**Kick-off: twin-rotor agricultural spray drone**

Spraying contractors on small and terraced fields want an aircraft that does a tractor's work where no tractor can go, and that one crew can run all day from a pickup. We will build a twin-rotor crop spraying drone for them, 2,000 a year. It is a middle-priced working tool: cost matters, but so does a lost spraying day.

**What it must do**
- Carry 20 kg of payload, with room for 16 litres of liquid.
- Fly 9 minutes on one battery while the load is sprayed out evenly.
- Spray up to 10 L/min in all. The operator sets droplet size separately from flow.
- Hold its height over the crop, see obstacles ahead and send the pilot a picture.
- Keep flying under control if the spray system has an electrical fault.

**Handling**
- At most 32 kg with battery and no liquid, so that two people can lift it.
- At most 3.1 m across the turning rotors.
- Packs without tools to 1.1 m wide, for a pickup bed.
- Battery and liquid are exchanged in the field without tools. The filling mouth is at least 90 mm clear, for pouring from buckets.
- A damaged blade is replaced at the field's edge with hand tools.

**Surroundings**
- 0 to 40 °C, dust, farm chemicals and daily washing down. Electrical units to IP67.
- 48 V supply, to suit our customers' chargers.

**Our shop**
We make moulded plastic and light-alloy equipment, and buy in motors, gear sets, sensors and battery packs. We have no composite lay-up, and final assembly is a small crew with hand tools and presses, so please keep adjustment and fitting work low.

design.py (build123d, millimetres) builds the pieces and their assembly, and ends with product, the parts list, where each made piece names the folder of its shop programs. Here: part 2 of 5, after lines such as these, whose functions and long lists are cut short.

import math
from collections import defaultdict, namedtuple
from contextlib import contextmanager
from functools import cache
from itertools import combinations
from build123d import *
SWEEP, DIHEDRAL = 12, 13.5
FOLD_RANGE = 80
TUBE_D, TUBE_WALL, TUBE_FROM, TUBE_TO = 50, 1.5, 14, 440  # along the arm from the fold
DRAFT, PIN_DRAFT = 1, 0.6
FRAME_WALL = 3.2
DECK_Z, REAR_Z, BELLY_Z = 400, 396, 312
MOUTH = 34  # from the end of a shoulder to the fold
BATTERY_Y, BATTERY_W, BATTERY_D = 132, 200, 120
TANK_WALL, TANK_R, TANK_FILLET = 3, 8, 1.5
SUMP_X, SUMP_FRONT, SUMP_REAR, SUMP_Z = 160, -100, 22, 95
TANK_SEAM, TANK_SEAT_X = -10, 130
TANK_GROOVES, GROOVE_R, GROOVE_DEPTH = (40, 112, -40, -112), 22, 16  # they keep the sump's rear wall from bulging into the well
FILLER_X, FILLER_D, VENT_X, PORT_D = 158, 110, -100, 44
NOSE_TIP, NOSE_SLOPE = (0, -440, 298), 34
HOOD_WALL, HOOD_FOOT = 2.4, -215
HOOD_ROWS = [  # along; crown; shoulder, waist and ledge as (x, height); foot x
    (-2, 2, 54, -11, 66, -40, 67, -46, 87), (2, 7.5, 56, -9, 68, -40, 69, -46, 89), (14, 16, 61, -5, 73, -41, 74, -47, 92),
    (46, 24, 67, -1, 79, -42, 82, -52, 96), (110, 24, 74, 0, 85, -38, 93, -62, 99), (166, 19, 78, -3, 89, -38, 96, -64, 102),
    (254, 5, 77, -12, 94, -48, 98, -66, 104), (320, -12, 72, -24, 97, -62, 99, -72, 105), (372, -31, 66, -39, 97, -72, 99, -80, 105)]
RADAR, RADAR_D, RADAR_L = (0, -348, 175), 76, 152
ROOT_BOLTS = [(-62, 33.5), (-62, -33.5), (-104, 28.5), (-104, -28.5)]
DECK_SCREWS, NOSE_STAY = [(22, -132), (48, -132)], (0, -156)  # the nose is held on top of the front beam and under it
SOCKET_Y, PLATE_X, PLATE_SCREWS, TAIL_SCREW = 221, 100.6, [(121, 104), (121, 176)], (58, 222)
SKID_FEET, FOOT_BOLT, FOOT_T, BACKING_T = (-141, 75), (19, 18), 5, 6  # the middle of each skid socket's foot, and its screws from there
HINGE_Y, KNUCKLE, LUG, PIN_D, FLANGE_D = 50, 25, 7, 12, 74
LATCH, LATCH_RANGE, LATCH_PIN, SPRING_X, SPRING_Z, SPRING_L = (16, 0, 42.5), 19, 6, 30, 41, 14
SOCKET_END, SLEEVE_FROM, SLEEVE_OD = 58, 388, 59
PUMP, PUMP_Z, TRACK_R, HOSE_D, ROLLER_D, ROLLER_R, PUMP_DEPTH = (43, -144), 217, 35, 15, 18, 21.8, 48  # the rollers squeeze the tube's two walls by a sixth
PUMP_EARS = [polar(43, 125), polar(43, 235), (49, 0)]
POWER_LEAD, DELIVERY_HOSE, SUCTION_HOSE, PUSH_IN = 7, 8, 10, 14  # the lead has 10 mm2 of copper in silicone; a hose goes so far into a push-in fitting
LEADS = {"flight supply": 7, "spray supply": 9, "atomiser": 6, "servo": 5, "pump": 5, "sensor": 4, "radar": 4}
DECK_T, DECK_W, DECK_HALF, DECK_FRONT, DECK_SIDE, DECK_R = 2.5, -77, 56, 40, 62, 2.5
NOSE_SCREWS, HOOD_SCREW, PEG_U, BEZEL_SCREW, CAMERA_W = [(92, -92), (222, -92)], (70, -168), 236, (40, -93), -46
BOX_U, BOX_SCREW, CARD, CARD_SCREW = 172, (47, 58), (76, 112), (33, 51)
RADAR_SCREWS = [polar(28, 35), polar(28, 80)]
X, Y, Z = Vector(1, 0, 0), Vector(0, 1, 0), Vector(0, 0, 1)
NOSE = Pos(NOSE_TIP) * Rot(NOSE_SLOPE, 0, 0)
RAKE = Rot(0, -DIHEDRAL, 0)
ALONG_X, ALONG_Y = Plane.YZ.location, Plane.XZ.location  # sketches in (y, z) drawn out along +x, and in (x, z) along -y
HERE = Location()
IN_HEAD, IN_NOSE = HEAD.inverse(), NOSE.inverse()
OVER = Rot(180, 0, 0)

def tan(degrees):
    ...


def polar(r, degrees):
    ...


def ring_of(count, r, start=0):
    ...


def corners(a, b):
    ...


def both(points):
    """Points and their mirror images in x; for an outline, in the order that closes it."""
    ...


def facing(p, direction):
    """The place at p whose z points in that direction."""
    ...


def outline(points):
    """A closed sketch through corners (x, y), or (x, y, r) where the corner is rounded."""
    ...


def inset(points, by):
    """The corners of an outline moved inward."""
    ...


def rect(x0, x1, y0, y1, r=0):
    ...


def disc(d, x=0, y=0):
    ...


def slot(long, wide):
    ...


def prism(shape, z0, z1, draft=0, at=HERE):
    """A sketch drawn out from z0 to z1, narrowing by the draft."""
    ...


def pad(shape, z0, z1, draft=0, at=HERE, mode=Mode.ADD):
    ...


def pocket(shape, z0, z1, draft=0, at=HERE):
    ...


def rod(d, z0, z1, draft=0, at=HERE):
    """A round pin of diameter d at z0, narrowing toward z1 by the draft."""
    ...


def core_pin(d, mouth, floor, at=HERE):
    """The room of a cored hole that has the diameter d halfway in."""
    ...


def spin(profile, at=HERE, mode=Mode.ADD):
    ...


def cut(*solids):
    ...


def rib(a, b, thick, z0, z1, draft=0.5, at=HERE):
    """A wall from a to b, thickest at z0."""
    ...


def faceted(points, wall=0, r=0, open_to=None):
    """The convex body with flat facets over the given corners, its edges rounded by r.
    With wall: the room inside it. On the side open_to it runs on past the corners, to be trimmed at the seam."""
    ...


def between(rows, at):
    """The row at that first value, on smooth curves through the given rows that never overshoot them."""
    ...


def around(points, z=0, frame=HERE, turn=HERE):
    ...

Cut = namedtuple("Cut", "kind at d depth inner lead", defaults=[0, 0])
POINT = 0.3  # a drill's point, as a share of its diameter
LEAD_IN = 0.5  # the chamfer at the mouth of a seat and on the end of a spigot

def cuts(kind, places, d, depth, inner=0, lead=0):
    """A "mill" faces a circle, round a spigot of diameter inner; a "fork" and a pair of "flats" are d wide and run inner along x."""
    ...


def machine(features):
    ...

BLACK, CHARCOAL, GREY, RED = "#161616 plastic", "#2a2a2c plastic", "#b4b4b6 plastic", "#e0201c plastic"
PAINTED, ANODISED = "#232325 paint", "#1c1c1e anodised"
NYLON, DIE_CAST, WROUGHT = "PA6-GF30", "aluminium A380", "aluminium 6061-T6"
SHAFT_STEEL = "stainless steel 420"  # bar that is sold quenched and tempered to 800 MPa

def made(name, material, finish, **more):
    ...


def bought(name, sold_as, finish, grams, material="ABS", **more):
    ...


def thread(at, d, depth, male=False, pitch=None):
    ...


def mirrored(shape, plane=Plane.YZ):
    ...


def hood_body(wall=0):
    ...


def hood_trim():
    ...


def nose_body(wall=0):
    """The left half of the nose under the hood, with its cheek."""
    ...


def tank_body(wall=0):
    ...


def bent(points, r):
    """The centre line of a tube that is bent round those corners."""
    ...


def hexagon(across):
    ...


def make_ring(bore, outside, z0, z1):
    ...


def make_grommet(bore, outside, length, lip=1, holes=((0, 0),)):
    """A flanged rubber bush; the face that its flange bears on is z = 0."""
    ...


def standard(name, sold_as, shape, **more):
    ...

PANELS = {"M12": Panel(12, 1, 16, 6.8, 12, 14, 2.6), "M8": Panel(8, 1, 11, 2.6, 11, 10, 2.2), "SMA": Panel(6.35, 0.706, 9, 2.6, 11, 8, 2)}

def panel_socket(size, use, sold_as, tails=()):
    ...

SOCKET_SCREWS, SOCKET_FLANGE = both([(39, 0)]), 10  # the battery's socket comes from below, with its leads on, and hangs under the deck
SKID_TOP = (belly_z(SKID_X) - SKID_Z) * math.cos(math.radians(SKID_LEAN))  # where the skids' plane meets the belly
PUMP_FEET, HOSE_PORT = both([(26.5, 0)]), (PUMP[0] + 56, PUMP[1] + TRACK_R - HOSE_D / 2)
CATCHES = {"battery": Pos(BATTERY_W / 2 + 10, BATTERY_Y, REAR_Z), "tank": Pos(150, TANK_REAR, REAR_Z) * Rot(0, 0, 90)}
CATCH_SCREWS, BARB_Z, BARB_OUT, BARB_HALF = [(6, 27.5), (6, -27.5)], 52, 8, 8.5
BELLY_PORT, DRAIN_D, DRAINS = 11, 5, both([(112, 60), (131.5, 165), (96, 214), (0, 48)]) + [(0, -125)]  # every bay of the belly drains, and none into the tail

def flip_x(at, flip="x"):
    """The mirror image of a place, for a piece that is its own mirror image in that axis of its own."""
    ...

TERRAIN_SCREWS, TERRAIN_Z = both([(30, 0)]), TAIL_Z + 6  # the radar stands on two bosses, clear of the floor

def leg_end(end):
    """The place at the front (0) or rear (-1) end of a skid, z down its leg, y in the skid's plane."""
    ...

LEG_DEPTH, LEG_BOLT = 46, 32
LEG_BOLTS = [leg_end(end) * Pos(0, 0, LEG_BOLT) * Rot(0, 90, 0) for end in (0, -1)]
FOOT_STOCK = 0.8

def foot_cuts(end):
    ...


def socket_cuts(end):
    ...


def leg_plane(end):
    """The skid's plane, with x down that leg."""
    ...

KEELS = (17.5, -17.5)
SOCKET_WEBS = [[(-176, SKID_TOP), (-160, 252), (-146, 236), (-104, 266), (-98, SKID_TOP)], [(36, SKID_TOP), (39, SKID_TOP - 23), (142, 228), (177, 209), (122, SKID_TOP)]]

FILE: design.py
@cache
def socket_casting(end):
    """A sleeve for the leg under a ribbed web, with a foot that is bolted to the belly."""
    web, leg = [(y, min(z, SKID_TOP - 2)) for y, z in SOCKET_WEBS[end]], leg_end(end)
    y0, y1, under, top = web[0][0] - 0.5, web[-1][0] + 0.5, SKID_TOP - FOOT_T - 0.2, SKID_TOP + FOOT_STOCK
    with BuildPart() as p:
        for s in (1, -1):
            pad(web, 0, s * 12, 2)
            pad([(y0, under), (y1, under), (y1, top - 2.3), (y1 - 4.5, top), (y0 + 4.5, top), (y0, top - 2.3)], 0, s * (FOOT_BOLT[1] + 6), PIN_DRAFT)
            pocket(inset(web, 3.8), s * 12.5, s * 2, 3)
            pad(disc(12), 0, s * 16, 2, at=LEG_BOLTS[end])
            pad(rect(6, 40, *sorted((0, KEELS[end]))), 0, s * 2.4, DRAFT, leg_plane(end))
        spin([(0, -14), (9, -12), (15.5, -3), (14, LEG_DEPTH - 1), (13, LEG_DEPTH), (0, LEG_DEPTH)], leg)
        spin([(0, -9), (5, -8), (9.8, -2.5), (10.7, LEG_DEPTH), (10.7, LEG_DEPTH + 1), (0, LEG_DEPTH + 1)], leg, Mode.SUBTRACT)
    return p.part


def skid_socket(end):
    with BuildPart() as p:
        add(socket_casting(end))
        machine(foot_cuts(end) + socket_cuts(end))
    return p.part


@made("Front skid socket", DIE_CAST, PAINTED)
def make_front_skid_socket():
    return skid_socket(0)


@made("Rear skid socket", DIE_CAST, PAINTED)
def make_rear_skid_socket():
    return skid_socket(-1)


# ---------------------------------------------------------------- nose
def hood_x(u, w):
    """How far the hood's lower flank stands from the middle."""
    *_, lx, lw, fx = between(HOOD_ROWS, u)
    return lx + (fx - lx) * (w - lw) / (HOOD_FOOT - lw)


HOOD_SEAT = facing((hood_x(*HOOD_SCREW), *HOOD_SCREW), X)
HOOD_CUTS = cuts("drill", [HOOD_SEAT, flip_x(HOOD_SEAT)], 3.8, 4)
NOSE_WALL, NOSE_FRONT, PEG_W, STAY_T, CHEEK_VENT, CHEEK_SEAM = 2.4, 26, -27, 3.2, (22, 9), (76, 5)


def hood_room():
    """The hood's inside, less the peg that stands in the nose."""
    return hood_body(HOOD_WALL).cut(rod(8.6, 20, PEG_W, DRAFT, Pos(0, PEG_U, 0)).cut(rod(4.6, PEG_W, 20, PIN_DRAFT, Pos(0, PEG_U, 0))))


@cache
def hood_moulding():
    with BuildPart() as p:
        add(hood_body())
        cut(hood_room())
        cut(hood_trim())
    return p.part


@made("Hood", "PC-ABS", RED)
def make_hood():
    with BuildPart() as p:
        add(hood_moulding())
        machine(HOOD_CUTS)
    return p.part


@made("Nose left", "ASA", CHARCOAL)
def make_nose_left():
    across, side, hood = NOSE * ALONG_X, DECK_SIDE + DECK_T, hood_x(*HOOD_SCREW)
    radar, screws = Pos(RADAR) * ALONG_X, around(NOSE_SCREWS, 0, NOSE * ALONG_X)
    posts = [rod(15, 104, side, DRAFT, at) for at in screws] + [rod(9, 90, RADAR_L / 2, DRAFT, at) for at in around(RADAR_SCREWS, 0, radar)]
    with BuildPart() as p:
        add(nose_body())
        add(rod(9, 82, 100, DRAFT, across * Pos(*HOOD_SCREW)) & NOSE * hood_body(HOOD_WALL + 0.15))
        cut(nose_body(NOSE_WALL).cut(*posts, rod(9, 86, 76, DRAFT, across * Pos(*HOOD_SCREW))))
        pad([(-175.5, BELLY_Z), (NOSE_STAY[1] + 8, BELLY_Z), (NOSE_STAY[1] + 8, BELLY_Z - STAY_T), (-175.5, BELLY_Z - STAY_T)], 0, 10, PIN_DRAFT, ALONG_X)  # half of the stay under the belly
        pocket(disc(5.5, *NOSE_STAY), BELLY_Z - STAY_T, BELLY_Z)
        cut(core_pin(2.8, hood, 76, across * Pos(*HOOD_SCREW)))
        for at in screws:
            cut(rod(10, 104, side + NOSE_WALL, DRAFT, at), rod(4.5, side, side + NOSE_WALL, at=at))
        for at in around(RADAR_SCREWS, 0, radar):
            cut(rod(6.4, 90, RADAR_L / 2 + 2, at=at), rod(3.4, RADAR_L / 2 + 2, RADAR_L / 2, 2, at))
        pocket(disc(RADAR_D + 2), -1, RADAR_L / 2, 0.5, radar)
        pocket(rect(-20, NOSE_FRONT, -125, 20), -1, 100, at=across)
        pocket(rect(60, 200, -40, 20, 6), -1, 54, DRAFT, across)  # hatch under the hood
        pocket(rect(-186, -160, 314, 398, 4), -1, 62, DRAFT, ALONG_X)  # for the deck and the cables
        pocket([(-228, 226, 2), (-208, 215, 2), (-168, 288, 2), (-188, 299, 2)], -1, 62, DRAFT, ALONG_X)  # for the pumps' leads, and a hand at the hub's plugs
        for k in range(4):  # air inlets in the cheek
            pocket(slot(*CHEEK_VENT), 104, 74, 2, ALONG_X * Pos(-272 + 7 * k, 330 - 15 * k) * Rot(0, 0, -62))
        cut(prism(slot(*CHEEK_SEAM), 104, 74, DRAFT, ALONG_X * Pos(-256, 386) * Rot(0, 0, NOSE_SLOPE - 90)).cut(Pos(-0.8, 0, 0) * nose_body()))  # a seam along the cheek's top
        pocket(disc(8.6, 0, PEG_U), -34, 0, at=NOSE)
    return p.part


@made("Nose right", "ASA", CHARCOAL)
def make_nose_right():
    return mirrored(make_nose_left())


BEZEL_RIM = both([(54, -16), (66, -44), (73, -113)])
BEZEL_FACE = both([(50, 19, -19), (60, 14, -44), (60, 12, -66), (69, 20.5, -111), (72.9, 24.4, -112.95)])
BEZEL_BEAD = both([(55, -100), (46, -30.4)])[::-1]  # it runs round the camera's panel, under the vents
CAMERA_U, CAMERA_SCREW = 26, 16
FORWARD = Rot(90, 0, 0)  # in the nose: z out through the bezel


@made("Bezel", "ASA", "#38383a plastic")
def make_bezel():
    body = lambda wall: faceted([(x, NOSE_FRONT, w) for x, w in BEZEL_RIM] + BEZEL_FACE, wall, open_to=(0, 1, 0)).split(Plane.XZ.offset(-NOSE_FRONT - wall), Keep.TOP)
    posts = [(s * BEZEL_SCREW[0], BEZEL_SCREW[1], 7, DECK_FRONT - DECK_T, 2.8) for s in (1, -1)] + [(s * CAMERA_SCREW, CAMERA_W, 6.4, CAMERA_U, 2.3) for s in (1, -1)]
    with BuildPart() as p:
        add(body(0))
        pad(disc(29.2, 0, CAMERA_W), -18, -11, 3, ALONG_Y)
        add(prism(strip(BEZEL_BEAD, 2.2, 8), -22, -9, DRAFT, ALONG_Y) & Pos(0, -1.2, 0) * body(0))
        cut(body(2.2))
        for x, w, d, u, pilot in posts:
            add(rod(d + 0.6, -10, -u, PIN_DRAFT, ALONG_Y * Pos(x, w)) & (body(1.1) + rod(d + 2, -NOSE_FRONT + 2, -u, at=ALONG_Y * Pos(x, w))))
            cut(core_pin(pilot, -u, -max(u - 17, 16), ALONG_Y * Pos(x, w)))
        pocket(disc(23, 0, CAMERA_W), -10, -19, 1, ALONG_Y)
        for k in range(-3, 4):
            pocket(rect(12 * k - 4.5, 12 * k + 4.5, -27, -23.5, 1), -15, -22, at=ALONG_Y)
    return p.part


@bought("Camera", "pilot camera 1080p 5 V 4 W with lens, its own H.264 encoder and 5.8 GHz video transmitter, serial control, IP67", "#9a9aa0 plastic", 55)
def make_camera():
    with BuildPart() as p:
        pad(rect(-20, 20, -12, 12, 3), 0, -2)
        pad(rect(-12, 12, -12, 12, 3), -2, -22)
        spin([(0, 0), (10.8, 0), (10.8, 12.5), (8, 12.5), (6, 14.5), (0, 15.5)])
        for s in (1, -1):
            pocket(disc(3.2, s * CAMERA_SCREW), 0, -2)
    return p.part


DECK_KNEE = (DECK_Z - NOSE_TIP[2] - DECK_W * math.cos(math.radians(NOSE_SLOPE))) / math.sin(math.radians(NOSE_SLOPE))  # where the deck's underside meets the frame's top
DECK_TAB, DECK_LIP, DECK_SKIRT, DECK_FLANGE = 34, -104, -102, (78, 236)
DECK_PORT, DECK_SLOT = (0, BOX_U - 4), rect(-36, 36, 254, 280, 5)
IMU_Y, IMU_SCREWS, IMU_SOCKET, CAMERA_SOCKET = -30, both([(17, 0)]), (27, -18), (0, -50)
DECK_HOLES = [(16, DECK_PORT), *((4.5, (x, BOX_U + u)) for x, u in corners(*BOX_SCREW)), *((3.4, (x, BOX_U + IMU_Y)) for x, _ in IMU_SCREWS)]


def strip(points, thick, r):
    """The section of a sheet that is bent at the inner corners of a line along one of its faces; it lies to the left of that line."""
    pts, face, back = [Vector(*c) for c in points], [], []
    for k, c in enumerate(pts):
        a, b = (c - pts[k - 1] if k else pts[1] - c).normalized(), (pts[k + 1] - c if k + 1 < len(pts) else c - pts[k - 1]).normalized()
        turn, other = a.cross(b).Z, c + Z.cross(a + b) * (thick / (1 + a.dot(b)))
        radii = (0, 0) if abs(turn) < 1e-6 else (r + thick, r) if turn > 0 else (r, r + thick)
        face.append((c.X, c.Y, radii[0]))
        back.append((other.X, other.Y, radii[1]))
    return face + back[::-1]


@made("Nose deck", "aluminium 5052-H32", "aluminium")
def make_nose_deck():
    tab = (DECK_KNEE + polar(DECK_TAB, -NOSE_SLOPE)[0], DECK_W + polar(DECK_TAB, -NOSE_SLOPE)[1])
    with BuildPart() as p:
        pad(strip([(DECK_FRONT, DECK_LIP), (DECK_FRONT, DECK_W), (DECK_KNEE, DECK_W), tab], DECK_T, DECK_R), -DECK_HALF, DECK_HALF, at=ALONG_X)
        pad(strip([(-DECK_SIDE, DECK_SKIRT), (-DECK_SIDE, DECK_W), (DECK_SIDE, DECK_W), (DECK_SIDE, DECK_SKIRT)], DECK_T, DECK_R), -DECK_FLANGE[1], -DECK_FLANGE[0], at=ALONG_Y)
        for c in both(DECK_SCREWS):
            pocket(disc(5.5, *c), DECK_Z, DECK_Z + DECK_T, at=IN_NOSE)
        for c in NOSE_SCREWS:
            pocket(disc(5.4, *c), -70, 70, at=ALONG_X)
        for c in both([BEZEL_SCREW]):
            pocket(disc(3.8, *c), -DECK_FRONT - 1, -DECK_FRONT + 3, at=ALONG_Y)
        pocket(DECK_SLOT, DECK_W, DECK_W + DECK_T)
        for d, (x, u) in DECK_HOLES:
            pocket(disc(d, x, u), DECK_W, DECK_W + DECK_T)
    return p.part


BOX_PLAN, BOX_EARS, GASKET_T, CARD_Z = rect(-43, 43, -62, 62, 6), rect(-53, 53, -65, 65, 7), 1.2, 16
GASKET_SHEET = 1.5  # squeezed to GASKET_T


def card_box(wall, high, pilot):
    """A cover that holds a board on four posts under its roof; its rim lies on z = 0."""
    with BuildPart() as p:
        pad(BOX_PLAN, 0, high, 1.5)
        pad(BOX_EARS, 0, 3, 1.5)
        pocket(inset(BOX_PLAN, wall), 0, high - wall, 1.5)
        for x, y in corners(*CARD_SCREW):
            pad(disc(7.5, x, y), high - wall, CARD_Z, 1.5)
            if pilot:
                cut(core_pin(pilot, CARD_Z, high - 2, Pos(x, y)))
    return p.part


CONTROLLER_H = 26
CONTROLLER_CUTS = cuts("tap", around(corners(*BOX_SCREW), 0, turn=OVER), 4, 10) + cuts("tap", around(corners(*CARD_SCREW), CARD_Z, turn=OVER), 3, 5.5)
ANTENNA_X, ANTENNA_Y, PORT_Z = (8, 22), 51, 9.2
SEAL_GAP = 1.4  # a hole for a cable seal is so much wider than the cable
CONTROLLER_WALL = 2.5


def on_end_wall(x, end, z=PORT_Z):
    """The place on the outside of the flight controller's front (-1) or rear wall."""
    return Pos(x, end * (BOX_PLAN[2][1] - z * tan(1.5)), z) * Rot(-end * (90 - 1.5), 0, 0)


ANTENNA_PORTS, CAMERA_PORT, CONTROLLER_VENT = [on_end_wall(x, 1) for x, in both([(x,) for x in ANTENNA_X])], on_end_wall(0, -1), on_end_wall(22, -1, 12)  # the vent lets the barometer read the air outside
CONTROLLER_PORTS = cuts("drill", ANTENNA_PORTS, 6.5, 4) + cuts("drill", CAMERA_PORT, PANELS["M8"].d + 0.2, 4) + cuts("drill", CONTROLLER_VENT, 3, 4)


@cache
def controller_casting():
    with BuildPart() as p:
        add(card_box(CONTROLLER_WALL, CONTROLLER_H, 0))
        for x, y in corners(*BOX_SCREW):
            pad(disc(10, x, y), 2, 8, 2)
        for k in range(-4, 5):
            pad(rect(8.5 * k - 1.3, 8.5 * k + 1.3, -56, 56), CONTROLLER_H, CONTROLLER_H + 8, 2.5)
    return p.part


@made("Flight controller case", DIE_CAST, "#b8b8ba paint")
def make_flight_controller_case():
    with BuildPart() as p:
        add(controller_casting())
        machine(CONTROLLER_CUTS + CONTROLLER_PORTS)
    return p.part


@bought("Inertial unit", "inertial measurement unit on gel dampers, in a case, 3.3 V, serial", "#505054 paint", 24, WROUGHT, threads=[thread(at, 3, 5) for at in around(IMU_SCREWS, turn=OVER)])
def make_inertial_unit():
    with BuildPart() as p:
        pad(rect(-12, 12, -12, 12, 2), 0, 10)
        pad(rect(-21, 21, -4, 4, 3), 0, 5)
        for c in IMU_SCREWS:
            pocket(disc(3, *c), 0, 5)
    return p.part


# every lead is plugged in from outside, and each kind has a key of its own
HUB_H, HUB_WALL, HUB_LINK = 25, 2.2, (0, -4)
HUB_KEYS = {"flight supply": "L-coded, 4 poles and earth, 16 A", "spray supply": "K-coded, 4 poles and earth, 16 A each", "atomiser": "T-coded, 4 poles, 12 A", "servo": "A-coded, 4 poles, 4 A",
            "pump": "S-coded, 4 poles, 12 A", "sensor": "B-coded, 4 poles, 4 A", "radar": "D-coded, 4 poles, 4 A"}
Pins = namedtuple("Pins", "count d circle hole")
M12_PINS = {"ABD": Pins(4, 1, 5, 1.3), "ST": Pins(4, 1.5, 5.8, 1.8), "KL": Pins(5, 1.5, 6.6, 1.8)}  # by coding: IEC 61076-2-101 for A, B and D, IEC 61076-2-111 for the power codings
HUB_PINS, PIN_TAIL = {name: next(pins for codings, pins in M12_PINS.items() if key[0] in codings) for name, key in HUB_KEYS.items()}, 3
HUB_X, HUB_FRONT, HUB_PITCH, BOOT_ANGLE = 20, -46, 22, 38
HUB_ROWS = {name: HUB_FRONT + HUB_PITCH * k for k, name in enumerate(("sensor", "pump", "servo", "atomiser", "supply"))}
HUB_SOCKETS = [*(("radar" if (name, s) == ("sensor", 1) else name, s * HUB_X, y, s * BOOT_ANGLE) for name, y in HUB_ROWS.items() if name in HUB_KEYS for s in (1, -1)),  # lead; x to the aircraft's left, y; where the plug's boot points
               ("flight supply", HUB_X, HUB_ROWS["supply"], 0), ("spray supply", -HUB_X, HUB_ROWS["supply"], 0), ("radar", 0, HUB_FRONT, 160)]


def pin_places(name, turn=0):
    return ring_of(HUB_PINS[name].count, HUB_PINS[name].circle / 2, turn)


def first_pin(name, x):
    """The angle on the board at which a socket has its pin 1, toward that lead's fuse."""
    return 180 * (x < 0 if name in ("atomiser", "pump") else x > 0)


@made("Hub cover", NYLON, BLACK)
def make_hub_cover():
    with BuildPart() as p:
        add(card_box(HUB_WALL, HUB_H, 2.3))
        for x, y in corners(*BOX_SCREW):
            pocket(disc(4.5, x, y), 0, 3)
        for _, x, y, _ in HUB_SOCKETS:
            pocket(disc(PANELS["M12"].d + 0.3, x, y), HUB_H - HUB_WALL, HUB_H)
    return p.part


@made("Box gasket", "rubber EPDM", "black rubber")
def make_box_gasket():
    with BuildPart() as p:
        pad(BOX_EARS, 0, GASKET_SHEET)
        pocket(inset(BOX_PLAN, 2.5), 0, GASKET_SHEET)
        for c in corners(*BOX_SCREW):
            pocket(disc(4.5, *c), 0, GASKET_SHEET)
    return p.part


@bought("Vent patch", "self-adhesive membrane vent 9 mm on a polyester carrier, IP67", "#e8e8e8 plastic", 0.1, "PET")
def make_vent_patch():
    return make_ring(0, 9, 0, 0.4)


BOARD_T = 1.6


def bare_board(size, holes, d=3.2):
    with BuildPart() as p:
        pad(rect(-size[0] / 2, size[0] / 2, -size[1] / 2, size[1] / 2, 2), 0, BOARD_T)
        for c in holes:
            pocket(disc(d, *c), 0, BOARD_T)
    return p.part


@made("Flight controller board", "FR4", "green")
def make_flight_controller_board():
    return bare_board(CARD, corners(*CARD_SCREW))


@made("Hub board", "FR4", "green")
def make_hub_board():
    with BuildPart() as p:
        add(bare_board(CARD, corners(*CARD_SCREW)))
        for name, x, y, _ in HUB_SOCKETS:
            for c in pin_places(name, first_pin(name, x)):
                pocket(disc(HUB_PINS[name].hole, *c), 0, BOARD_T, at=Pos(x, y))
    return p.part


def hub_socket(name):
    pins, behind = HUB_PINS[name], PANELS["M12"].behind
    tails = [prism(disc(pins.d, *c), -behind, -behind - PIN_TAIL) for c in pin_places(name)]
    return panel_socket("M12", name.capitalize(), f"M12 panel socket for a board, with seal, {HUB_KEYS[name]}, {pins.count} pins of {pins.d:g} on a circle of {pins.circle:g}, IP67", tails)


RADAR_CAP, RADAR_WALL, SENSOR_D = 10, 2.2, 44
RADAR_SEAM = RADAR_L / 2 - RADAR_CAP


def radar_end(side):
    """The posts and the sensor's seat inside one end of the radar's housing."""
    floor = side * (RADAR_L / 2 - RADAR_WALL)
    add(rod(SENSOR_D + 3.6, floor, floor - side * 6, DRAFT).cut(core_pin(SENSOR_D + 0.2, floor - side * 6, floor)))
    for c in RADAR_SCREWS:
        pad(disc(6.6, *c), floor, floor - side * 7, DRAFT)
        cut(core_pin(2.3, side * RADAR_L / 2, floor - side * 7, Pos(*c)))


@made("Radar housing", "ASA", "#323234 plastic")
def make_radar_housing():
    r, end, thin = RADAR_D / 2, -RADAR_L / 2, RADAR_D / 2 - (RADAR_L - RADAR_CAP) * tan(0.6)
    with BuildPart() as p:
        spin([(r, RADAR_SEAM), (thin, end, 3), (0, end), (0, end + RADAR_WALL), (thin - RADAR_WALL, end + RADAR_WALL, 1), (r - RADAR_WALL, RADAR_SEAM)])
        radar_end(-1)
        pocket([(-4.5, RADAR_SEAM + 1), (4.5, RADAR_SEAM + 1), (3.5, RADAR_SEAM - 12, 3), (-3.5, RADAR_SEAM - 12, 3)], 33, 40, at=Rot(0, 0, 58) * ALONG_X)  # cable notch
    return p.part


@made("Radar cap", "ASA", "#4a4a4c plastic")
def make_radar_cap():
    r, end, lip = RADAR_D / 2, RADAR_L / 2, RADAR_D / 2 - RADAR_WALL - 0.08
    with BuildPart() as p:
        spin([(r, RADAR_SEAM), (r - 0.2, end, 2.5), (0, end), (0, end - RADAR_WALL), (lip - 1.3, end - RADAR_WALL, 0.8), (lip - 1.1, RADAR_SEAM - 2.5), (lip, RADAR_SEAM - 2.5), (lip, RADAR_SEAM)])
        radar_end(1)
    return p.part


@bought("Obstacle radar", "swinging millimetre-wave radar sensor 12 V 6 W, IP67", "#3c6040 plastic", 330)
def make_obstacle_radar():
    end = RADAR_L / 2 - RADAR_WALL
    with BuildPart() as p:
        for s in (1, -1):
            pad(disc(SENSOR_D), s * end, s * (end - 24))
        pad(rect(-21, 21, -7, 7, 2), -end + 24, end - 24)
    return p.part


@bought("Terrain radar", "terrain radar sensor 12 V 2 W, IP67", BLACK, 90, "PBT-GF30", threads=[thread(at, 3, 7) for at in around(TERRAIN_SCREWS, turn=OVER)])
def make_terrain_radar():
    with BuildPart() as p:
        pad(rect(-38, 38, -14, 14, 5), 0, 22)
        for c in TERRAIN_SCREWS:
            pocket(disc(3, *c), 0, 7)
    return p.part


@bought("Tail grommet", "split cable grommet 11 for a 4 mm lead", "black rubber", 1, "rubber EPDM")
def make_tail_grommet():
    return make_grommet(LEADS["sensor"], BELLY_PORT + 0.2, FRAME_WALL + 1, 1.5)


ANTENNA_DEPTH = PANELS["SMA"].barrel - FRAME_WALL + 0.5  # each antenna is screwed onto its socket from outside, until its skirt sits on the frame
ANTENNA_BORE = [(5.5, 0), (5.5, 2.4), (PANELS["SMA"].d / 2, 2.4), (PANELS["SMA"].d / 2, ANTENNA_DEPTH), (0, ANTENNA_DEPTH)]
ANTENNA_THREAD = [thread(Pos(0, 0, ANTENNA_DEPTH), PANELS["SMA"].d, ANTENNA_DEPTH - 2.4, pitch=PANELS["SMA"].pitch)]


@bought("Satellite antenna", "RTK satellite antenna, helical, SMA, IP67", BLACK, 70, "PA6", threads=ANTENNA_THREAD)
def make_satellite_antenna():
    with BuildPart() as p:
        spin([*ANTENNA_BORE[::-1], (22, 0), (23, 2), (23, 15), (22.2, 15.5), (22.2, 16.5), (23, 17), (23, 22, 2), (13, 31), (13, 44), (11.5, 45), (11, 88, 1.5), (0, 88)])
    return p.part


@bought("Radio antenna", "radio link antenna 2.4 GHz, SMA, IP67", BLACK, 25, "PA6", threads=ANTENNA_THREAD)
def make_radio_antenna():
    with BuildPart() as p:
        spin([*ANTENNA_BORE[::-1], (10, 0), (8.5, 4), (8, 74, 2), (0, 74)])
    return p.part


# ---------------------------------------------------------------- battery
BATTERY_Z, BATTERY_TOP, PLUG, PLUG_PLAY = 84, 436, rect(-24, 24, -7, 7, 2), 1
SOCKET_FLOOR, SOCKET_LEADS = 346, (371, 363, 353)  # out of each end of the socket come an arm's two leads and one of the hub's supplies
BATTERY_NAME = "lithium battery pack in a hard case, 13S 48 V 20 Ah 960 Wh, with protection, thermistor, CAN, precharge switch, fused 10 A and 30 A auxiliary outputs and keyed plug, IP67"


@bought("Battery", BATTERY_NAME, "#b0b0b2 paint", 6560, "aluminium 6063-T6")
def make_battery():
    w, y0, y1 = BATTERY_W / 2, BATTERY_Y - BATTERY_D / 2, BATTERY_Y + BATTERY_D / 2
    with BuildPart() as p:
        pad(rect(-w + 2, w - 2, y0 + 2, y1 - 2, 8), BATTERY_Z, REAR_Z)
        for y in (y0 + 32, y1 - 42):
            pad(rect(-w, w, y, y + 10, 1), BATTERY_Z + 28, REAR_Z)
        pad(rect(-w - 10, w + 10, y0, y1, 10), REAR_Z, BATTERY_TOP, 4)
        pad([(-24, BARB_Z - 25), (-10, BARB_Z, 4), (BARB_OUT, BARB_Z, 1), (BARB_OUT, BARB_Z - 5, 2), (-5, BARB_Z - 25)], -BARB_HALF, BARB_HALF, at=CATCHES["battery"] * ALONG_Y)
        pad(rect(-50, 50, y1 - 20, SOCKET_Y + 18, 8), REAR_Z + 14, BATTERY_TOP - 2, 4)
        pad(PLUG, REAR_Z + 14, REAR_Z - 2.5, at=Pos(0, SOCKET_Y))
        pad(PLUG, REAR_Z - 2.5, REAR_Z - 4, 40, Pos(0, SOCKET_Y))
        pad(strip([(-60, BATTERY_TOP), (-50, BATTERY_TOP + 30), (50, BATTERY_TOP + 30), (60, BATTERY_TOP)], 10, 8), -BATTERY_Y - 11, -BATTERY_Y + 11, at=ALONG_Y * Pos(0, -3))
    return p.part


@bought("Battery bumper", BATTERY_NAME, "#38383a plastic", 140, "TPU")
def make_battery_bumper():
    w, y0, y1 = BATTERY_W / 2, BATTERY_Y - BATTERY_D / 2, BATTERY_Y + BATTERY_D / 2
    with BuildPart() as p:
        pad(rect(-w + 6, w - 6, y0 + 6, y1 - 6, 6), BATTERY_Z - 3, BATTERY_Z)
        for y in (y0 + 32, y1 - 42):
            pad([(y - 9, BATTERY_Z - 8, 3), (y + 19, BATTERY_Z - 8, 3), (y + 10, BATTERY_Z + 28), (y, BATTERY_Z + 28)], -w, w, at=ALONG_X)
        pocket(rect(-w + 2, w - 2, y0, y1), BATTERY_Z, REAR_Z)
    return p.part


@bought("Battery socket", "blind-mate battery socket 2 pole 250 A, 320 A for 10 s, with auxiliary and signal pins, contacts floating 1.5 mm, leads crimped and potted, for rear mounting with M4 inserts, IP67", BLACK, 190, "PBT-GF30 V0",
        threads=[thread(at, 4, SOCKET_FLANGE) for at in around(SOCKET_SCREWS, -FRAME_WALL)])
def make_battery_socket():
    with BuildPart() as p:
        pad(rect(-30, 30, -12, 12, 3), SOCKET_FLOOR - REAR_Z, 12)
        pad(rect(-46, 46, -14, 14, 5), -FRAME_WALL, -FRAME_WALL - SOCKET_FLANGE)
        pocket(inset(PLUG, -PLUG_PLAY), 12, -4.3)
        pocket(inset(PLUG, -PLUG_PLAY - 2.5), 12, 8, 32)
        for c in SOCKET_SCREWS:
            pocket(disc(4, *c), -FRAME_WALL, -FRAME_WALL - SOCKET_FLANGE)
    return p.part


# ---------------------------------------------------------------- tank
FILLER, VENT, OUTLET = Pos(FILLER_X, TANK_SEAM, 0), Pos(VENT_X, TANK_SEAM, 0), Pos(0, TANK_SEAM, 0)
FILLER_Z, VENT_Z, OUTLET_Z, FOOT_Z, FEET_Z = 535, 530, 66, 82, 46
NECK_L, NECK_THREAD, NECK_PITCH = 16, 12, 3
TAP_X, TAP_Z, TAP_END = 9, 58, 44  # the outlet's two couplings
VALVE_TOP = FOOT_Z - 3  # the valve stays clear of the foot, and bears on its seal alone
NECKS = [(FILLER, FILLER_D, 488, FILLER_Z - NECK_L), (VENT, PORT_D, 495, VENT_Z - NECK_L), (OUTLET, PORT_D, SUMP_Z + 10, OUTLET_Z + NECK_L)]
TANK_CUTS = [Cut("drill", at * Pos(0, 0, end), d - 2 * TANK_WALL + skim, 4) for (at, d, _, end), skim in zip(NECKS, (0.17, 0))]
LUG_T, TANK_LUG = 3, [(212, 494), (215, 490), (219, 494, 2), (219, 511, 3), (212, 515)]  # it is pinched off on the seam, beside the filler
LUG_EYE = cuts("drill", Pos(216, TANK_SEAM - LUG_T / 2, 504) * ALONG_Y, 2.5, LUG_T + 1)  # for the cap's tether
HANDLE = [(-66, 500), (-42, 543), (62, 543), (84, 500)]

@cache
def tank_solid(wall):
    path = ALONG_Y * Pos(0, 0, -TANK_SEAM) * bent(HANDLE, 16)
    grip = Plane(path @ 0, x_dir=Y, z_dir=path % 0).location * outline(inset(rect(-12, 12, -7, 7, 5.5), wall))
    necks = [rod(d - 2 * wall, start, end + math.copysign(wall, end - start), at=at) for at, d, start, end in NECKS]
    body = tank_body(wall).fuse(Solid.sweep(grip, path), *necks)
    return body.fillet(TANK_FILLET + wall, hollow_corners(body))


def hollow_corners(solid):
    """The edges at which two faces meet in a sharp inside corner."""
    borders = defaultdict(list)
    for face in solid.faces():
        for edge in face.edges():
            borders[edge].append(face.normal_at(edge @ 0.5))
    return [edge for edge, (a, *b) in borders.items() if b and a.get_angle(b[0]) > 12 and solid.is_inside(edge @ 0.5 + (a - b[0]).normalized() * 0.2)]


@cache
def tank_outside():
    with BuildPart() as p:
        add(tank_solid(0))
        pad(TANK_LUG, -TANK_SEAM - LUG_T / 2, -TANK_SEAM + LUG_T / 2, at=ALONG_Y)
    return p.part


@made("Tank", "HDPE", GREY)
def make_tank():
    with BuildPart() as p:
        add(tank_outside())
        cut(tank_solid(TANK_WALL))
        machine(TANK_CUTS[:1] + LUG_EYE)
    return p.part


def neck(d):
    """A threaded neck that is spin-welded into a collar of the tank; its mouth lies on z = 0"""
    r, pilot = d / 2, d / 2 - TANK_WALL - 0.15
    return [(pilot, -NECK_L - 3), (pilot, -NECK_L), (r, -NECK_L), (r, -2), (r - 2, 0)], d - 10


@made("Filler neck", "HDPE", GREY, threads=[thread(HERE, FILLER_D, NECK_THREAD, True, NECK_PITCH)])
def make_filler_neck():
    return lathe_part(*neck(FILLER_D))


@made("Port neck", "HDPE", GREY, threads=[thread(HERE, PORT_D, NECK_THREAD, True, NECK_PITCH)])
def make_port_neck():
    return lathe_part(*neck(PORT_D))


CAP_SEAL, SEAL_RING = 1.5, (FILLER_D - 14, FILLER_D - 0.2)
BREATHER_D = 3  # it lets air in as fast as both pumps empty the tank


@bought("Filler cap", "vented tank cap, screw 110 x 3", BLACK, 52, "PP", threads=[thread(HERE, FILLER_D, NECK_THREAD, pitch=NECK_PITCH)])
def make_filler_cap():
    r, top = FILLER_D / 2, CAP_SEAL + 3
    with BuildPart() as p:
        spin([(r, -13), (r + 3.3, -13), (r + 3, top, 2), (5, top), (4, top + 4), (0, top + 4), (0, top + 1.5), (2, top + 1.5), (2.5, CAP_SEAL), (r, CAP_SEAL)])
        for k in range(20):
            pad(rect(r + 2, r + 6, -3, 3, 1), -13, top - 1.5, DRAFT, Rot(0, 0, 18 * k))
        pocket(disc(BREATHER_D), CAP_SEAL, top + 4)
    return p.part


@made("Cap seal", "rubber FKM", "black rubber")
def make_cap_seal():
    return make_ring(*SEAL_RING, 0, CAP_SEAL + 0.3)


SENSOR_FLANGE, SENSOR_PLUG = 2, (16, 8)  # how far its plug stands from the axis, and how high; the nut passes over it


@bought("Level sensor", "liquid level sensor with flange, seal, vent and plug, 12 V, IP67", BLACK, 95, "PP")
def make_level_sensor():
    (reach, z), r = SENSOR_PLUG, PORT_D / 2 - 0.2
    with BuildPart() as p:
        spin([(0, -415), (5, -415), (5, 0), (r, 0), (r, SENSOR_FLANGE), (11, SENSOR_FLANGE), (11, z + 4, 1), (0, z + 4)])
        pad(disc(6, 0, z), 8, reach - 0.3, at=ALONG_Y)  # its lead is unplugged here before the tank is lifted out
    return p.part


@bought("Sensor nut", "ribbed union nut 44 x 3", BLACK, 15, "PP", threads=[thread(HERE, PORT_D, NECK_THREAD, pitch=NECK_PITCH)])
def make_sensor_nut():
    r, mouth, top = PORT_D / 2, SENSOR_PLUG[0] + 1, SENSOR_FLANGE + 2.5
    with BuildPart() as p:
        spin([(mouth, SENSOR_FLANGE), (r, SENSOR_FLANGE), (r, -NECK_THREAD), (r + 8, -NECK_THREAD), (r + 8, top, 1.5), (mouth, top)])
        for k in range(12):
            pad(rect(r + 7, r + 11, -3, 3, 1), -NECK_THREAD, top - 2, at=Rot(0, 0, 30 * k))
    return p.part


@bought("Outlet valve", "tank outlet valve with swivel nut, 100 mesh strainer, seal and two self-closing push-in couplings for 10 mm tube", BLACK, 70, "PP", threads=[thread(Pos(0, 0, OUTLET_Z) * OVER, PORT_D, NECK_THREAD, pitch=NECK_PITCH)])
def make_outlet_valve():
    r = PORT_D / 2
    with BuildPart() as p:
        spin([(r, VALVE_TOP), (r + 5, VALVE_TOP), (r + 5, 50, 3), (0, 50), (0, 53), (r - 5, 53), (r - 5, OUTLET_Z), (r, OUTLET_Z)])
        for s in (1, -1):
            pad(disc(15, s * TAP_X, TAP_Z), 18, TAP_END, at=ALONG_Y)
            pocket(disc(7, s * TAP_X, TAP_Z), 10, TAP_END, at=ALONG_Y)
            pocket(disc(SUCTION_HOSE, s * TAP_X, TAP_Z), TAP_END - PUSH_IN, TAP_END, at=ALONG_Y)
    return p.part


FOOT_WALL = 2.5
FOOT_PLAN = [(x, y, 6) for x, y in both([(52, -66), (84, -95), (155, -95), (155, 17)])]
FOOT_LEGS = [rect(96, 150, -90, -48, 6), rect(112, 150, -24, 12, 6)]


FOOT_RIBS, FOOT_RIB_T = [((36, -36), (146, -36)), ((76, -72), (76, 6))], 1.8  # a hot plate welds them and the collar to the sump's floor
FOOT_KEY, FOOT_DRAINS = (33, 8), [(123, -69), (131, -6), (48, 4), (48, -52)]  # the rim rises into the sump's outer grooves, so wide and high; each leg and the floor drain


@made("Tank foot", "HDPE", BLACK)
def make_tank_foot():
    rear = FOOT_PLAN[3][1]
    legs = [[(s * x, y, r) for x, y, r in leg] for leg in FOOT_LEGS for s in (1, -1)]
    with BuildPart() as p:
        pad(FOOT_PLAN, SUMP_Z, FOOT_Z, 3)
        for leg in legs:
            pad(leg, FOOT_Z, FEET_Z, 4)
        pocket(inset(FOOT_PLAN, FOOT_WALL), SUMP_Z, FOOT_Z + FOOT_WALL, 3)
        for leg in legs:
            pocket(inset(leg, FOOT_WALL), FOOT_Z + FOOT_WALL, FEET_Z + FOOT_WALL, 4)
        pad(disc(PORT_D + 9, 0, TANK_SEAM), FOOT_Z + 1, SUMP_Z, DRAFT)
        pocket(disc(PORT_D + 4, 0, TANK_SEAM), FOOT_Z, SUMP_Z, DRAFT)
        for s in (1, -1):
            add([rib((s * a[0], a[1]), (s * b[0], b[1]), FOOT_RIB_T, FOOT_Z + 1, SUMP_Z) for a, b in FOOT_RIBS])
            pad(rect(-FOOT_KEY[0] / 2, FOOT_KEY[0] / 2, rear - FOOT_WALL, rear), SUMP_Z, SUMP_Z + FOOT_KEY[1], 2, Pos(s * TANK_GROOVES[1], 0))
        for c in both(FOOT_DRAINS):
            pocket(disc(DRAIN_D + 1, *c), FEET_Z, FOOT_Z + FOOT_WALL)
    return p.part


# ---------------------------------------------------------------- pumps (z up from the motor's face)
PUMP_MOTOR = "brushless gear motor 42 mm 48 V 80 W, planetary gearbox 14:1, with rear flange, Hall encoder and driver, IP67"
PUMP_FACE, PUMP_END, TUBE_R, TUBE_Z = ring_of(4, 16, 45), 44, TRACK_R - HOSE_D / 2, -34
SPIDER_Z, SPIDER_T = -6, 15
PUMP_PLAN = [(PUMP_END, -TRACK_R - 3.4, 4), (PUMP_END, TRACK_R + 3.4, 4), (-TRACK_R - 3.4, TRACK_R + 3.4, TRACK_R + 3.4), (-TRACK_R - 3.4, -TRACK_R - 3.4, TRACK_R + 3.4)]
PUMP_LENGTH, PUMP_SHAFT_END, PUMP_FLANGE, PUMP_LEAD_Z = BELLY_Z - PUMP_Z, SPIDER_Z - SPIDER_T + 0.4, 3, 280


@bought("Pump motor", PUMP_MOTOR, BLACK, 330, WROUGHT, threads=[thread(at, 3, 7) for at in around(PUMP_FACE, 0, turn=OVER)])
def make_pump_motor():
    with BuildPart() as p:
        spin([(5.1, -2), (11, -2), (11, 0), (21, 0), (21, 38), (20, 38), (20, 40), (21, 40), (21, PUMP_LENGTH), (0, PUMP_LENGTH), (0, 12), (5.1, 12)])
        for c in PUMP_FACE:
            pocket(disc(3, *c), 0, 7)
        pad(rect(-32, 32, -8, 8, 6), PUMP_LENGTH - PUMP_FLANGE, PUMP_LENGTH)
        for c in PUMP_FEET:
            pocket(disc(5.5, *c), PUMP_LENGTH, PUMP_LENGTH - PUMP_FLANGE)
    return p.part


@bought("Pump motor shaft", PUMP_MOTOR, "steel", 13, "steel C45", threads=[thread(Pos(0, 0, PUMP_SHAFT_END) * OVER, 5, 10)])
def make_pump_motor_shaft():
    end = PUMP_SHAFT_END
    with BuildPart() as p:
        spin([(0, 11.9), (5, 11.9), (5, SPIDER_Z), (4, SPIDER_Z), (4, end), (2.5, end), (2.5, end + 10), (0, end + 10)])
        pocket(rect(3.3, 5, -4, 4), SPIDER_Z, end)
    return p.part


@made("Pump housing", NYLON, BLACK)
def make_pump_housing():
    with BuildPart() as p:
        pad(PUMP_PLAN, -PUMP_DEPTH, 0, 0.6)
        for c in PUMP_EARS:
            pad(disc(8, *c), -PUMP_DEPTH, -PUMP_DEPTH + 10, DRAFT)
            add(rib(c, (c[0] * 0.84, c[1] * 0.84), 3, -PUMP_DEPTH, -PUMP_DEPTH + 10))
            cut(core_pin(2.3, -PUMP_DEPTH, -PUMP_DEPTH + 10, Pos(*c)))
        pocket(inset(PUMP_PLAN, 3.25), -PUMP_DEPTH, -3, 0.6)
        pocket(disc(22.1), 0, -3)
        for c in PUMP_FACE:
            pocket(disc(3.4, *c), 0, -3)
        for y in (TUBE_R, -TUBE_R):
            pocket([(y - 7.4, -PUMP_DEPTH - 1), (y + 7.4, -PUMP_DEPTH - 1), (y + 7, TUBE_Z + 7, 6.9), (y - 7, TUBE_Z + 7, 6.9)], PUMP_END - 4.5, PUMP_END + 1, at=ALONG_X)
    return p.part


@made("Pump cover", NYLON, BLACK)
def make_pump_cover():
    with BuildPart() as p:
        pad(PUMP_PLAN, -PUMP_DEPTH, -PUMP_DEPTH - 2.5)
        for x, y in PUMP_EARS:
            pad(rect(-8, 4, -4, 4, 3.9), -PUMP_DEPTH, -PUMP_DEPTH - 2.5, at=Pos(x, y) * Rot(0, 0, math.degrees(math.atan2(y, x))))
            pocket(disc(3.2, x, y), -PUMP_DEPTH, -PUMP_DEPTH - 2.5)
        for y in (TUBE_R, -TUBE_R):
            pad(rect(PUMP_END - 3, PUMP_END, y - 6.5, y + 6.5), -PUMP_DEPTH, TUBE_Z - 7, DRAFT)
    return p.part


@bought("Pump tube", "peristaltic pump tube 10 x 15, chemical grade", "#242426 rubber", 22, "rubber EPDM", tube=HOSE_D)
def make_pump_tube():
    """Drawn round all the way, also where a roller flattens it"""
    path = bent([(PUMP_END + 5, TUBE_R), (-TUBE_R, TUBE_R), (-TUBE_R, -TUBE_R), (PUMP_END + 5, -TUBE_R)], TUBE_R - 0.1)
    with BuildPart() as p:
        sweep(Plane(path @ 0, z_dir=path % 0).location * (disc(HOSE_D) - disc(10)), path)
    return p.part


ELBOW_X, ELBOW_SEAT = HOSE_PORT[0] - PUMP[0], 8


def hose_elbow(hose):
    with BuildPart() as p:
        spin([(0, -20), (4.6, -20), (5.4, -15.5), (4.8, -15.5), (5.4, -11), (5, -11), (5, -7), (6.5, -7), (6.5, 6.5), (0, 6.5)], ALONG_X)
        spin([(0, 0), (5.5, 0), (5.5, ELBOW_SEAT - 3), (hose / 2 + 2.5, ELBOW_SEAT - 1), (hose / 2 + 2.5, ELBOW_SEAT + PUSH_IN), (0, ELBOW_SEAT + PUSH_IN)])
        pocket(disc(7), -20, 3.5, at=ALONG_X)
        pocket(disc(6), 0, ELBOW_SEAT)
        pocket(disc(hose), ELBOW_SEAT, ELBOW_SEAT + PUSH_IN)
    return p.part


@bought("Suction elbow", "hose elbow, barb 10 mm to push-in for 10 mm tube", BLACK, 5, "PP")
def make_suction_elbow():
    return hose_elbow(SUCTION_HOSE)


@bought("Delivery elbow", "hose elbow, barb 10 mm to push-in for 8 mm tube", BLACK, 4, "PP")
def make_delivery_elbow():
    return hose_elbow(DELIVERY_HOSE)


ROLLERS = ring_of(3, ROLLER_R, 60)
ROLLER_PIN, ROLLER_PIN_L, ROLLER_PIN_SUNK = 8, 25, 4.6  # the shoulder of each pin stands in a bored seat, which takes its bending
SPIDER_OUTLINE, SPIDER_PILOT = [(*polar(ROLLER_R + 14, 60 + 120 * k), 7) for k in range(3)], 6.5
SPIDER_SEATS = around(ROLLERS, -SPIDER_T, turn=OVER)
SPIDER_CUTS = [*cuts("drill", Pos(0, 0, -SPIDER_T) * OVER, SPIDER_PILOT, SPIDER_T + 1), *cuts("bore", SPIDER_SEATS, ROLLER_PIN, ROLLER_PIN_SUNK, lead=0.3), *cuts("tap", SPIDER_SEATS, 6, SPIDER_T + 2)]


def spider_hole():
    return disc(8.1) - outline(rect(3.35, 5, -4, 4))


@made("Pump spider", WROUGHT, "aluminium")
def make_pump_spider():
    with BuildPart() as p:
        pad(SPIDER_OUTLINE, 0, -SPIDER_T)
        pocket(spider_hole(), 0, -SPIDER_T)
        machine(SPIDER_CUTS)
    return p.part


ROLLER_L, ROLLER_BORE, ROLLER_BUSH = 24.5, 14, 20  # a flattened tube is 22 wide; the head of the roller's screw lies in its bore
ROLLER_FLOAT = ROLLER_PIN_L - ROLLER_PIN_SUNK - ROLLER_BUSH
ROLLER_OUT = [(ROLLER_D / 2 - 1, 0), (ROLLER_D / 2, 1), (ROLLER_D / 2, ROLLER_L - 1), (ROLLER_D / 2 - 1, ROLLER_L)]


def lathe_part(profile, bore=0):
    """A turned piece along z from its outside (r, z) and a bore right through."""
    with BuildPart() as p:
        spin([(bore / 2, profile[0][1]), *profile, (bore / 2, profile[-1][1])])
    return p.part


@made("Pump roller", WROUGHT, ANODISED)
def make_pump_roller():
    return lathe_part(ROLLER_OUT, ROLLER_BORE)


@bought("Roller bush", "plain bearing bush 8 x 14 x 20, sintered bronze, oil-filled", "bronze", 14, "sintered bronze")
def make_roller_bush():
    return make_ring(ROLLER_PIN + 0.02, ROLLER_BORE + 0.04, 0, ROLLER_BUSH)


def finished(blank, features):
    with BuildPart() as p:
        add(blank)
        machine(features)
    return p.part


# ---------------------------------------------------------------- arm fold (x out along the root from the fold face)
ROOT_END, CATCH_X, CATCH_Z = -115, -11.5, LATCH[2] + 4.5
ROOT_BORE = [(0, 1), (30.5, 1), (30, -6), (26.2, -11), (25.5, -28), (22.8, -MOUTH - 1), (13.1, ROOT_END - 1), (0, ROOT_END - 1)]
ROOT_CUTS = cuts("ream", Pos(0, HINGE_Y, KNUCKLE), PIN_D + 2, 2 * KNUCKLE + 2, lead=LEAD_IN)
LOCK_D, LOCK_L, LOCK_TURNS = 6, 12, 3  # the lock screw draws the fold's faces together, and its point keeps the hook from lifting
LOCK_SEAT = cuts("drill", Pos(CATCH_X, 0, LATCH[2]) * ALONG_X * OVER, LOCK_D + 0.1, 0.5)
STOP_ANGLE = FOLD_RANGE + math.degrees(math.atan2(36.5 - HINGE_Y, 6.4))


@cache
def root_casting():
    r = FLANGE_D / 2
    nose = [(0, HINGE_Y), *((x, HINGE_Y + y) for x, y in (polar(19, STOP_ANGLE), polar(19, STOP_ANGLE + 20), polar(8, STOP_ANGLE + 80)))]
    with BuildPart() as p:
        for s in (1, -1):
            pad([(-32, 10), (-0.5, 10), (-0.5, 44), (-8, 56), (-32, 35)], 0, s * KNUCKLE, DRAFT)
            pocket([(-26.5, 21, 2), (-7.5, 21, 2), (-7.5, 49, 3.2), (-26.5, 33, 2)], s * KNUCKLE, s * 2.6, 1.5)
        spin([(0, 0), (r, 0), (r, -6), (31, -9), (31, -MOUTH + 2), (27, -MOUTH + 0.2), (17, ROOT_END), (0, ROOT_END)], ALONG_X)
        for s in (1, -1):
            pad([(-44, 22), (-56, 40, 6), (-82, 40), (-110, 35, 5), (-112, 14), (-112, -14), (-110, -35, 5), (-82, -40), (-56, -40, 6), (-44, -22)], 0, s * 3.5, DRAFT)
            pad(disc(23, 0, HINGE_Y), 0, s * KNUCKLE, DRAFT)
            pad(nose, 0, s * 8, DRAFT)
            cut(rod(PIN_D, s * KNUCKLE, 0, 1.5, Pos(0, HINGE_Y)))
            for c in ROOT_BOLTS:
                pocket(disc(6.8, *c), s * 3.5, 0, 2)
        catch = [(0, 30), (0, r), (CATCH_X + 2.5, CATCH_Z), (CATCH_X + 0.04, CATCH_Z), (CATCH_X - 0.04, r - 1, 2), (CATCH_X - 6, r - 1), (-28, 30)]  # a ramp, and a flat behind it
        add(prism(catch, -5, 5, at=ALONG_Y) & prism(rect(-30, 5, -4.4, 4.4), 28, 50, DRAFT))
        spin(ROOT_BORE, ALONG_X, Mode.SUBTRACT)
    return p.part


@made("Root fitting left", DIE_CAST, PAINTED)
def make_root_fitting_left():
    return finished(root_casting(), ROOT_CUTS + LOCK_SEAT)


@made("Root fitting right", DIE_CAST, PAINTED)
def make_root_fitting_right():
    return mirrored(make_root_fitting_left())


@bought("Root grommet", "cable grommet bush 26.8 x 23.5", "black rubber", 2, "rubber EPDM")
def make_root_grommet():
    return make_grommet(23.5, 26.8, 14)


# with the arm folded, all that runs into it is unplugged in the mouth of the root fitting
COUPLINGS = {"power": ("sealed inline power connector, 1 pole, 150 A, 160 A for 10 s, keyed", 12, 24), "atomiser": ("sealed inline connector, 4 poles, 15 A, keyed", 12, 14),
             "servo": ("sealed inline connector, 4 poles, 5 A, keyed", 12, 11), "hose": ("push-in union for 8 mm tube", 14, 6)}  # what it is sold as, diameter, grams
COUPLING_L, COUPLING_X, HOLDER_X, HOLDER_D, HOLDER_T = 42, -40, -26, 52.2, 4
ROOT_LEADS = {"plus": ("power", (4, 6), (8, 12)), "minus": ("power", (-4, 6), (-8, 12)), "atomiser": ("atomiser", (7.5, -2), (14, -3)), "servo": ("servo", (-7.5, -2), (-14, -3)),
              "hose": ("hose", (0, -6.5), (0, -13))}  # coupling; place in the grommet, and in the holder
HOLDER_HOLES = [(COUPLINGS[kind][1] - 0.4, c) for kind, _, c in ROOT_LEADS.values()]


def coupling(kind):
    """Both halves, drawn as one"""
    sold_as, d, grams = COUPLINGS[kind]
    r, end = d / 2, COUPLING_L

    def shape():
        with BuildPart() as p:
            spin([(0, 0), (r - 1, 0), (r, 2), (r, 26), (r - 0.6, 26), (r - 0.6, 27), (r, 27), (r, end - 2), (r - 1, end), (0, end)])
            if kind == "hose":
                pocket(disc(6), 0, end)
                for z in (0, end - PUSH_IN):
                    pocket(disc(DELIVERY_HOSE), z, z + PUSH_IN)
        return p.part
    return standard(f"{kind.capitalize()} coupling", sold_as, shape, material="PP" if kind == "hose" else "PBT-GF30", finish=BLACK, grams=grams)


@made("Coupling holder", "rubber EPDM", "black rubber")
def make_coupling_holder():
    with BuildPart() as p:
        pad(disc(HOLDER_D), 0, HOLDER_T)
        for d, c in HOLDER_HOLES:
            pocket(disc(d, *c), 0, HOLDER_T)
    return p.part


TUBE_SEAT, LUG_Z, TOWER = TUBE_D + 0.1, KNUCKLE + 0.3, (11, 48)
TUBE_SCREW, TUBE_BOSS = 10, 13  # two short screws peg each glued end of the tube; they end flush with its bore, which stays free for the leads
TUBE_SCREW_SEAT = TUBE_D / 2 - TUBE_WALL + TUBE_SCREW
TUBE_BOLT = RAKE * Pos(27, 0, 0) * ALONG_Y


def tube_screws(across):
    return [across * turn * Pos(0, 0, TUBE_SCREW_SEAT) for turn in (HERE, OVER)]


FITTING_BORE = [(0, -12), (24.2, -12), (23.3, TUBE_FROM - 3), (23.3, TUBE_FROM - 0.5), (24.2, TUBE_FROM + 0.4), (24.75, SOCKET_END + 1), (0, SOCKET_END + 1)]
LUG_TAIL, LUG_RAKE = 40, {1: -6, -1: 20}  # the lugs run on along the socket, the lower one climbing with it
LUG_RELIEFS = around([(11, -19), (12.4, 20.3)])  # they core the roots of the lugs
FITTING_SEAT = cuts("bore", RAKE * ALONG_X * Pos(0, 0, SOCKET_END), TUBE_SEAT, SOCKET_END - TUBE_FROM, lead=LEAD_IN)
FITTING_CUTS = [*cuts("ream", Pos(0, HINGE_Y, LUG_Z + LUG), PIN_D, 2 * (LUG_Z + LUG) + 2), *cuts("ream", Pos(LATCH) * ALONG_Y * Pos(0, 0, 4.2), LATCH_PIN, 10),
                *cuts("drill", Pos(SPRING_X, 0, SPRING_Z + 4), 6.4, 3), *cuts("tap", tube_screws(TUBE_BOLT), 5, TUBE_SCREW + 1)]


@cache
def fitting_casting():
    r, axis = FLANGE_D / 2, RAKE * ALONG_X
    collar = [c for s in (39, 49) for c in ((29.5, s), (34, s + 1), (34, s + 4), (29.5, s + 5))]
    with BuildPart() as p:
        spin([(0, -10), (30, -10), (30, 39), *collar[1:], (29, SOCKET_END - 1), (28, SOCKET_END), (0, SOCKET_END)], axis)
        spin([(0, 0), (r - 1, 0), (r - 1, 5.5), (26, 9), (0, 9)], ALONG_X)
        pad([(-2, 1 - LUG_Z - LUG), (9.4, 1 - LUG_Z - LUG), (9.4, -LUG_Z), (7, -20), (7, LUG_Z + LUG - 1), (-2, LUG_Z + LUG - 1)], 0, -36.5, DRAFT, ALONG_Y)
        pad([(-2, -27), (14, -27), (20, -22), (20, 27), (-2, 27)], 0, -19.3, DRAFT, ALONG_Y)
        for s in (1, -1):
            pad([(5, 28), (5, 43), TOWER, (20, TOWER[1] + (20 - TOWER[0]) * tan(DIHEDRAL)), (24, SPRING_Z + 4), (36, SPRING_Z + 4), (38, 36), (30, 30)], 0, s * 4.2, PIN_DRAFT, ALONG_Y)
        for at in tube_screws(TUBE_BOLT):
            pad(disc(TUBE_BOSS), -TUBE_SCREW_SEAT, 0, 1.5, at)
        pocket(rect(-30, 0, -50, 50), -50, 50)
        for s in (1, -1):
            plan = prism([(0, 0), (LUG_TAIL, 0), (LUG_TAIL - 0.5, 29), (9, 62.3, 12), (-12, 62.3, 11.5), (-12.4, 38.5), (0, 38.5)], 0, s * 40)
            near, far, rise = LUG_Z - 0.4, LUG_Z + LUG + 0.5, (LUG_TAIL + 2 - 13) * tan(LUG_RAKE[s])
            side = [(-15, s * near), (13, s * near), (LUG_TAIL + 2, s * near + rise), (LUG_TAIL + 2, s * (far - 2) + rise), (10 - 1.5 * s, s * far), (-15, s * far)]
            add(plan & prism(side, 0, -64, PIN_DRAFT, ALONG_Y))
        spin(FITTING_BORE, axis, Mode.SUBTRACT)
        spin([(0, -1), (29.5, -1), (25.4, 5.5), (0, 5.5)], ALONG_X, Mode.SUBTRACT)
        cut(*(rod(16.6, -12, TUBE_FROM - 3, DRAFT, axis * at) for at in LUG_RELIEFS))
    return p.part


@made("Arm fitting left", DIE_CAST, PAINTED)
def make_arm_fitting_left():
    return finished(fitting_casting(), FITTING_SEAT + FITTING_CUTS)


@made("Arm fitting right", DIE_CAST, PAINTED)
def make_arm_fitting_right():
    return mirrored(make_arm_fitting_left())


PIN_GRIP = 2 * (LUG_Z + LUG) + 0.3
PIN_R = PIN_D / 2 - 0.015
HINGE_PIN_OUT = [(PIN_R - 0.5, -PIN_GRIP - 3.5), (PIN_R, -PIN_GRIP - 3), (PIN_R, -LUG + 0.6), (PIN_D / 2 + 0.015, -LUG + 1.2), (PIN_D / 2 + 0.015, 0), (7.5, 0), (7.5, 2.5), (7, 3)]
HINGE_PIN_GROOVE = (4, -PIN_GRIP - 1.1, -PIN_GRIP)


@made("Hinge pin", SHAFT_STEEL, "stainless steel")
def make_hinge_pin():
    r, z0, z1 = HINGE_PIN_GROOVE
    with BuildPart() as p:
        add(lathe_part(HINGE_PIN_OUT))
        spin(rect(r, r + 3, z0, z1), mode=Mode.SUBTRACT)
    return p.part


@bought("Latch pin", "grooved pin ISO 8742 6 x 16", "stainless steel", 3.5, "stainless steel 303")
def make_latch_pin():
    r = LATCH_PIN / 2
    return lathe_part([(r - 0.4, -8), (r - 0.01, -7.4), (r - 0.01, -3), (r + 0.04, -2), (r + 0.04, 2), (r - 0.01, 3), (r - 0.01, 7.4), (r - 0.4, 8)])


@bought("Lock screw", "knurled thumb screw M6 x 12 with cone point and nylon patch", "stainless steel", 9, "stainless steel 303", threads=[thread(Pos(0, 0, LOCK_L), LOCK_D, LOCK_L - POINT * LOCK_D, True)])
def make_lock_screw():
    r = LOCK_D / 2
    with BuildPart() as p:
        spin([(0, 0), (r, POINT * LOCK_D), (r, LOCK_L), (7, LOCK_L), (7, LOCK_L + 5.5), (6.5, LOCK_L + 6), (0, LOCK_L + 6)])
        cut(*(prism(disc(1.6, *c), LOCK_L, LOCK_L + 6) for c in ring_of(16, 7.2)))
        pocket(hexagon(4), LOCK_L + 6, LOCK_L + 2.5)
    return p.part


@bought("Hinge bush", "plain bearing bush 12 x 14 x 15, bronze with PTFE", "bronze", 5, "phosphor bronze")
def make_hinge_bush():
    return make_ring(PIN_D + 0.02, PIN_D + 2.05, -15, 0)


HOOK_X, HOOK_T, LATCH_GAP = CATCH_X - LATCH[0] - 1, 7, 5
LATCH_FOOT = math.sqrt((FLANGE_D / 2 - 1) ** 2 - LATCH_GAP ** 2) - LATCH[2]  # at rest its cheeks stand on the arm's flange
LATCH_EDGE = [(-38, -4.5), (-18, -4.5), (-15, LATCH_FOOT), (3, LATCH_FOOT), (14, 9), (38, 14.1)]
LATCH_ROOF = [(-38, 5), (-29, 11.5), (-6, 15.5), (20, 16), (38, 16.6)]
LATCH_CUTS = cuts("ream", ALONG_Y * Pos(0, 0, 8.4), LATCH_PIN + 0.1, 19) + cuts("tap", ALONG_X * Pos(0, 0, HOOK_X - HOOK_T) * OVER, LOCK_D, HOOK_T + 2)


@cache
def latch_casting():
    under = [(x, z - 3.5) for x, z in LATCH_ROOF]
    with BuildPart() as p:
        add(prism(rect(HOOK_X - HOOK_T - 0.12, 34, -8.6, 8.6, 3), LATCH_FOOT, 18, DRAFT) & prism([*LATCH_EDGE, *LATCH_ROOF[::-1]], -9, 9, at=ALONG_Y))
        cut(prism(rect(HOOK_X - 0.12, 40, -LATCH_GAP, LATCH_GAP), LATCH_FOOT, 17, DRAFT) & prism([(-38, -8), (38, -8), *under[::-1]], -9, 9, at=ALONG_Y))
        pad(disc(4, SPRING_X - LATCH[0]), 13.5, 9.5, 3)
    return p.part
